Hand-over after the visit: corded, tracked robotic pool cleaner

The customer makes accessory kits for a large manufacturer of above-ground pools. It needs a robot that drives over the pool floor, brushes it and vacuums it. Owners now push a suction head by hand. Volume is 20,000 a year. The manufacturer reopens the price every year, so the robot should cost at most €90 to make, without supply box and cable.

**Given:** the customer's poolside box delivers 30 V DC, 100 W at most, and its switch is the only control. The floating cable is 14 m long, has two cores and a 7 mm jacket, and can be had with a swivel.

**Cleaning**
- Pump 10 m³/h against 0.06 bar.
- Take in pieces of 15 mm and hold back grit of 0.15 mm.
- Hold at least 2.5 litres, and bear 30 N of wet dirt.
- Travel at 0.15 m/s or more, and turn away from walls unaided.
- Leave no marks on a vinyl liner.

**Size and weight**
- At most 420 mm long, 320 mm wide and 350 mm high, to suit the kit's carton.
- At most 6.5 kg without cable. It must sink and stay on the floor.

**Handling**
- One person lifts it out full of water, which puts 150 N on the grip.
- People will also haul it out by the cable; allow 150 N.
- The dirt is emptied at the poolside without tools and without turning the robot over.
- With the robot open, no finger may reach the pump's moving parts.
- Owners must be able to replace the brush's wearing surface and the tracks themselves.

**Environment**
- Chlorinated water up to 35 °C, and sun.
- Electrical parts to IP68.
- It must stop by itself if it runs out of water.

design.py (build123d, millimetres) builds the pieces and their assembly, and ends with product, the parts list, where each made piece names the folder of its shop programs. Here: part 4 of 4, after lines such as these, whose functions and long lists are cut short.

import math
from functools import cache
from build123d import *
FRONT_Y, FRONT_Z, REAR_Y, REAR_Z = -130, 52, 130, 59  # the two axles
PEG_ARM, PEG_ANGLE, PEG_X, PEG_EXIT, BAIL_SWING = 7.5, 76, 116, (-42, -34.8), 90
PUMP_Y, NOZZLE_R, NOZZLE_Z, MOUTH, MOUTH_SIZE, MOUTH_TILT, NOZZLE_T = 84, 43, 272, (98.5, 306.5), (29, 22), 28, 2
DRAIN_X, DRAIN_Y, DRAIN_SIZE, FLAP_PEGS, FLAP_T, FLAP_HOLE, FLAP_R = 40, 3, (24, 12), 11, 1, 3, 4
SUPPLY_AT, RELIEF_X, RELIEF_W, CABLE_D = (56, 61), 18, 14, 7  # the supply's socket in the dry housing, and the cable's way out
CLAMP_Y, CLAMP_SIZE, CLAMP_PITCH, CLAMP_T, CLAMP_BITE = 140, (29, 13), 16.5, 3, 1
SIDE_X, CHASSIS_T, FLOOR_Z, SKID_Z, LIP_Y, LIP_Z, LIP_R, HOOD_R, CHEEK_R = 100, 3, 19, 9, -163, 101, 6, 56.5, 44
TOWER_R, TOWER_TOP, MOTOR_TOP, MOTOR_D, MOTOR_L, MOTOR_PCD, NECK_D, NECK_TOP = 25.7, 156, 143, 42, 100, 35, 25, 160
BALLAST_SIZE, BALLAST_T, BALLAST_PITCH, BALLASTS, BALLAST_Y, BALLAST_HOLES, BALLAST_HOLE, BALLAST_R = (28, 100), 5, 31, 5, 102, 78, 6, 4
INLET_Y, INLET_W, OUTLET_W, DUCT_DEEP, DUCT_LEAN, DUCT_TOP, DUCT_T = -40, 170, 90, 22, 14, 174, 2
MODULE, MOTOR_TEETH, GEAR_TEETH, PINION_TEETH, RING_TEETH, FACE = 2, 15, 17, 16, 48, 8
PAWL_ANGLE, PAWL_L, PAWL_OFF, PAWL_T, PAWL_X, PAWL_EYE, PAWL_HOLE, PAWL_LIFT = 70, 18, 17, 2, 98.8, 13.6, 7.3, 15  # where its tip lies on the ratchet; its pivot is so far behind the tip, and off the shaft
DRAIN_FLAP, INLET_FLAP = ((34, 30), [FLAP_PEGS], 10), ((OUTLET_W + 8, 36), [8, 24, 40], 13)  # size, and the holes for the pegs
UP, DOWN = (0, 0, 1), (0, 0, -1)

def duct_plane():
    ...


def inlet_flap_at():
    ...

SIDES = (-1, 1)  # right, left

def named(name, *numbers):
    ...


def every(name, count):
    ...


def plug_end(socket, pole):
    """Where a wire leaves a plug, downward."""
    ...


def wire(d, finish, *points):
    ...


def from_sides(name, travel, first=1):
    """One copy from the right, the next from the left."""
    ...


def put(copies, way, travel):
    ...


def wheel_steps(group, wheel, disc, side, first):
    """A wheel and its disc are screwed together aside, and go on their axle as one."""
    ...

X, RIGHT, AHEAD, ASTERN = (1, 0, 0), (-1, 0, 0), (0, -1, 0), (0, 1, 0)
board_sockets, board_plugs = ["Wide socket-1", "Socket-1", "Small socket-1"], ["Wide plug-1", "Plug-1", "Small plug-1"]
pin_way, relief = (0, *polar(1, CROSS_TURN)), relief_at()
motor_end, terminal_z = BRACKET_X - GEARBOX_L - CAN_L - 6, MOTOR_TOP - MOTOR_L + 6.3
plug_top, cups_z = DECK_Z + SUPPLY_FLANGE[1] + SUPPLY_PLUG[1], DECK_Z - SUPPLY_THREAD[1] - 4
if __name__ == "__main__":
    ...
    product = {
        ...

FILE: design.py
        "stops": [{"joint": "bail", "at": 0, "between": ["Bail-1", "Lid-1"]}, {"joint": "bail", "at": BAIL_SWING, "between": ["Latch pin-1", "Lid-1"]},
                  {"joint": "pawl", "at": -PAWL_LIFT, "between": ["Pawl-1", "Chassis-1"]}],
        "couples": [
            {"follows": "cross shaft", "drive": "traction", "ratio": -MOTOR_TEETH / GEAR_TEETH, "between": ["Shaft gear-1", "Motor pinion-1"]},
            {"follows": "left rear wheel", "drive": "cross shaft", "ratio": PINION_TEETH / RING_TEETH, "between": ["Rear wheel-2", "Fixed pinion-1"]},
            {"follows": "right rear wheel", "drive": "steering pinion", "ratio": PINION_TEETH / RING_TEETH, "between": ["Rear wheel-1", "Steering pinion-1"]},
            {"follows": "brush", "drive": "left rear wheel", "between": ["Brush wheel-1", "Rear wheel-2"], "belt": "Track-2"},
            {"follows": "right front wheel", "drive": "right rear wheel", "between": ["Idler wheel-1", "Rear wheel-1"], "belt": "Track-1"},
        ],
        "limbs": [{"name": "inlet flap", "of": "Inlet flap-1", "box": [[-60, 4 - INLET_FLAP[2], -1], [60, 30, 2]], "at": [0, inlet_flap_at()[1] + 4 - INLET_FLAP[2], inlet_flap_at()[2] + FLAP_T / 2], "axis": X, "range": [0, 70]}],
        "followers": [{"joint": "steering pinion", "between": ["Steering pinion-1", "Drive pin-1"], "pushed": True}, {"joint": "steering pin", "between": ["Drive pin-1", "Steering pinion-1"], "pushed": True},
                      {"joint": "pawl", "between": ["Pawl-1", "Steering pinion-1"], "toward": 1}],
        "rolls": {"along": AHEAD, "wheels": [["brush", "Brush mat-1"]], "driven_by": "brush"},
        "drives": [
            {"joint": "traction", "by": ["Gearbox-1", "Gearbox shaft-1"], "rated": 1.5, "peak": 1.5, "speed": 660},  # the bridge limits it to its rated current
            {"joint": "pump", "by": ["Pump motor-1", "Pump shaft-1"], "rated": 0.16, "peak": 0.2, "speed": 18000},  # the peak is what the supply gives
        ],
        # Rails: 30 V, 3.3 A from the poolside box, whose start and stop button switches it and so cuts both motors; it comes by the floating cable and the sealed connector to socket 1, a 5 A fuse and a diode.
        # 5 V, 20 mA from the board's regulator, for the microcontroller and the tilt switch, both on the board.
        # Pump motor, 2.2 A at most: low-side switch and shunt, socket 2, two leads of 0.75 mm2. Traction motor, at four fifths duty: H-bridge that limits it to 1 A, a shunt by which the microcontroller finds a jam and stops it, socket 3, two leads of 0.33 mm2.
        # The 14 m of floating cable come with plug and bend relief on, and with a swivel, as the robot always turns to its left; only the end in the robot is drawn
        "cables": [
            wire(CABLE_D, "blue rubber", ((relief[0], relief[1] + 50, relief[2]), AHEAD), ((relief[0], CLAMP_Y - 7, relief[2]), AHEAD), ((37, 102, 232), (0.6, -0.8, -0.1)), ((53, 69, 212), (0.25, -0.6, -0.75)),
                 ((*SUPPLY_AT, plug_top + 6), DOWN), ((*SUPPLY_AT, plug_top - 18), DOWN)),
            *(wire(2.2, finish, ((SUPPLY_AT[0], SUPPLY_AT[1] - pole * 3, cups_z), DOWN), ((35, 54 - pole * 2, 68), (-1, -0.1, -0.35)), ((-22, 56 - pole * 2, 60), (-1, 0.2, 0)), (plug_end(0, pole), UP)) for pole, finish in ((1, "red plastic"), (-1, "black plastic"))),
            *(wire(1.9, finish, (plug_end(1, pole), DOWN), ((-MOTOR_D / 2 - 4, PUMP_Y - pole * 4, terminal_z), X)) for pole, finish in ((1, "red plastic"), (-1, "black plastic"))),
            *(wire(1.6, finish, (plug_end(2, pole), DOWN), ((-52, 106, REAR_Z - pole * 6), (-0.8, 0.6, 0)), ((-67, 120, REAR_Z - pole * 11), ASTERN), ((motor_end, REAR_Y, REAR_Z - pole * 11.8), X)) for pole, finish in ((1, "red plastic"), (-1, "black plastic"))),
        ],
        "order": [
            {"put": ["Chassis-1"]},
            {"group": "pump", "steps": [{"put": ["Pump motor-1", "Pump shaft-1"]}, put("Heat sleeve-1", UP, 100), put("Seal carrier-1", UP, 65), put(every("Carrier screw", 2), UP, 20), put("Pump seal-1", UP, 55), put("O-ring-1", UP, 15)]},
            put("@pump", DOWN, 190), put("Carrier circlip-1", UP, 55),
            {"put": ["Shaft gear-1"], "path": [[-4, 0, 0], [0, 0, -90]]},  # its tail lies in the wall's hole until the shaft comes
            {"group": "traction", "steps": [{"put": ["Motor bracket-1"]}, put(["Gearbox-1", "Traction motor-1", "Gearbox shaft-1"], RIGHT, 25), put(every("Gearbox screw", 4), X, 20), put("Motor pinion-1", X, 16), put("Push-on ring-1", X, 5)]},
            {"put": ["@traction"], "path": [[-FACE - 0.3, 0, 0], [0, 0, -80]]},
            put(every("Bracket screw", 2), DOWN, 80),
            put("Cross shaft-1", RIGHT, 220),
            *(put([f"Bearing outer ring-{n}", f"Bearing inner ring-{n}"], (side, 0, 0), 35) for n, side in enumerate(SIDES, 1)),
            *from_sides("Shaft seal", 30),
            put(every("Drive pin", 2), pin_way, 20),
            put("Pawl-1", RIGHT, 20), put("Pawl washer-1", RIGHT, 8), put("Pawl screw-1", RIGHT, 16),
            put("Steering pinion-1", RIGHT, 20), put("Fixed pinion-1", X, 20), *from_sides("Pinion circlip", 8),
            put("Supply socket-1", UP, 20), put("Supply nut-1", DOWN, 85),
            {"group": "board", "steps": [{"put": ["Board-1"]}, put(board_sockets, DOWN, 6)]},
            put("@board", DOWN, 70), put(every("Board screw", 4), DOWN, 80), put(board_plugs, DOWN, 65),
            {"group": "bottom", "steps": [{"put": ["Bottom cover-1"]}, put("Gasket-1", UP, 24)]},
            put("@bottom", DOWN, 25), put(every("Bottom cover screw", 14), DOWN, 20),  # the dry housing is now shut, and is tested for leaks in a pressure bell before anything else goes on
            put(every("Ballast", BALLASTS), DOWN, 10), put(every("Ballast screw", 2 * BALLASTS), DOWN, 20),
            {"group": "roller", "steps": [{"put": ["Brush mat-1"]}, *from_sides("Brush core", 95)]},
            put("@roller", DOWN, 100), put("Brush shaft-1", X, 240), *from_sides("Shaft bush", 40), *from_sides("Wheel bushing", 30),
            *wheel_steps("idler", "Idler wheel-1", "Front disc-1", -1, 1), *wheel_steps("brush wheel", "Brush wheel-1", "Front disc-2", 1, 4),
            *wheel_steps("right wheel", "Rear wheel-1", "Rear disc-1", -1, 7), *wheel_steps("left wheel", "Rear wheel-2", "Rear disc-2", 1, 10),
            *from_sides("Retainer", 16), *from_sides("Axle plug", 50), *from_sides("Front axle screw", 26), *from_sides("Rear axle screw", 60),
            put("Right cover-1", RIGHT, 35), put("Left cover-1", X, 35), put(named("Side cover screw", 1, 2), RIGHT, 42), put(named("Side cover screw", 3, 4), X, 42),
            {"put": every("Track", 2), "in_place": "wound"},  # they are stretched over the wheels by hand
            {"group": "shell", "steps": [{"put": ["Shell-1"]}, put("Front handle-1", AHEAD, 40), put(every("Lower handle screw", 2) + every("Upper handle screw", 2), ASTERN, 20)]},
            {"group": "body", "steps": [{"put": ["Lower body-1"]}, put(every("Drain flap", 2), DOWN, 8), put(every("Float", 2), UP, 50), put("Bend relief-1", UP, 20), put("Cable clamp-1", UP, 12), put(every("Clamp screw", 2), UP, 20),
                                        put("@shell", UP, 150), put(every("Shell screw", 6), DOWN, 150)]},

            put("@body", UP, 165), put(every("Deck screw", 2), UP, 180), put("Supply plug-1", UP, 180),
            put("Propeller-1", UP, 100), put("Propeller screw-1", UP, 90), put("Pump tube-1", UP, 180), put(every("Tube screw", 2), UP, 185), put("Nozzle seal-1", UP, 30),
            put("Inlet duct-1", tuple(-duct_plane().z_dir), 175), put(every("Duct screw", 4), DOWN, 20), {"put": ["Duct seal-1"], "path": [tuple(duct_plane().z_dir * 12), [0, 0, 120]]},
            put("Blade-1", DOWN, 12), put(every("Blade screw", 3), DOWN, 25),
            {"group": "basket", "steps": [{"put": ["Filter basket-1"]}, put("Side mesh-1", RIGHT, 30), put("Side mesh-2", X, 30), put("Rear mesh-1", ASTERN, 25), put("Front mesh-1", AHEAD, 95), put("Inlet flap-1", UP, 65)]},
            {"group": "lid", "steps": [{"put": ["Lid-1"]}, put("Nozzle-1", DOWN, 50), put(every("Nozzle screw", 2), DOWN, 20), put("Bail-1", UP, 40), *from_sides("Pivot pin", 30), *from_sides("Latch pin", 25),
                                       put("Filter cover-1", DOWN, 60), put(every("Filter cover screw", 4), DOWN, 45), put("@basket", DOWN, 35)]},
            put("@lid", UP, 245),  # it goes in with the bail raised, which is then folded flat to latch it
        ],
        "show": [
            {"move": {"traction": -1980, "pump": 4320}, "seconds": 3, "steady": True},
            {"move": {"bail": BAIL_SWING}, "seconds": 0.7},
            {"move": {"lid": 200}, "seconds": 1},
            {"move": {"lid": 0}, "seconds": 0.8},
            {"move": {"bail": 0}, "seconds": 0.5},
        ],
        "spec": {"size": [370, 290, None], "grams": 5500, "volts": 30, "watts": 100, "ip": 68,
                 "flows": [{"of": "water", "bar": 0.06, "in": [0, INLET_Y - 1, FLOOR_Z + 4], "out": [0, MOUTH[0] - 4, MOUTH[1] - 8], "open": {"inlet flap": 70}}],
                 "loads": [{"on": "Front handle-1", "newtons": 150, "way": AHEAD},  # lifted out full of water
                           {"on": "Lid-1", "newtons": 75, "way": UP},  # that water, as the robot then hangs nose up
                           {"on": "Cable clamp-1", "newtons": 150, "way": ASTERN},  # hauled out by the cable
                           {"on": "Filter basket-1", "newtons": 30, "way": DOWN}]},  # 3 litres of wet dirt
    }
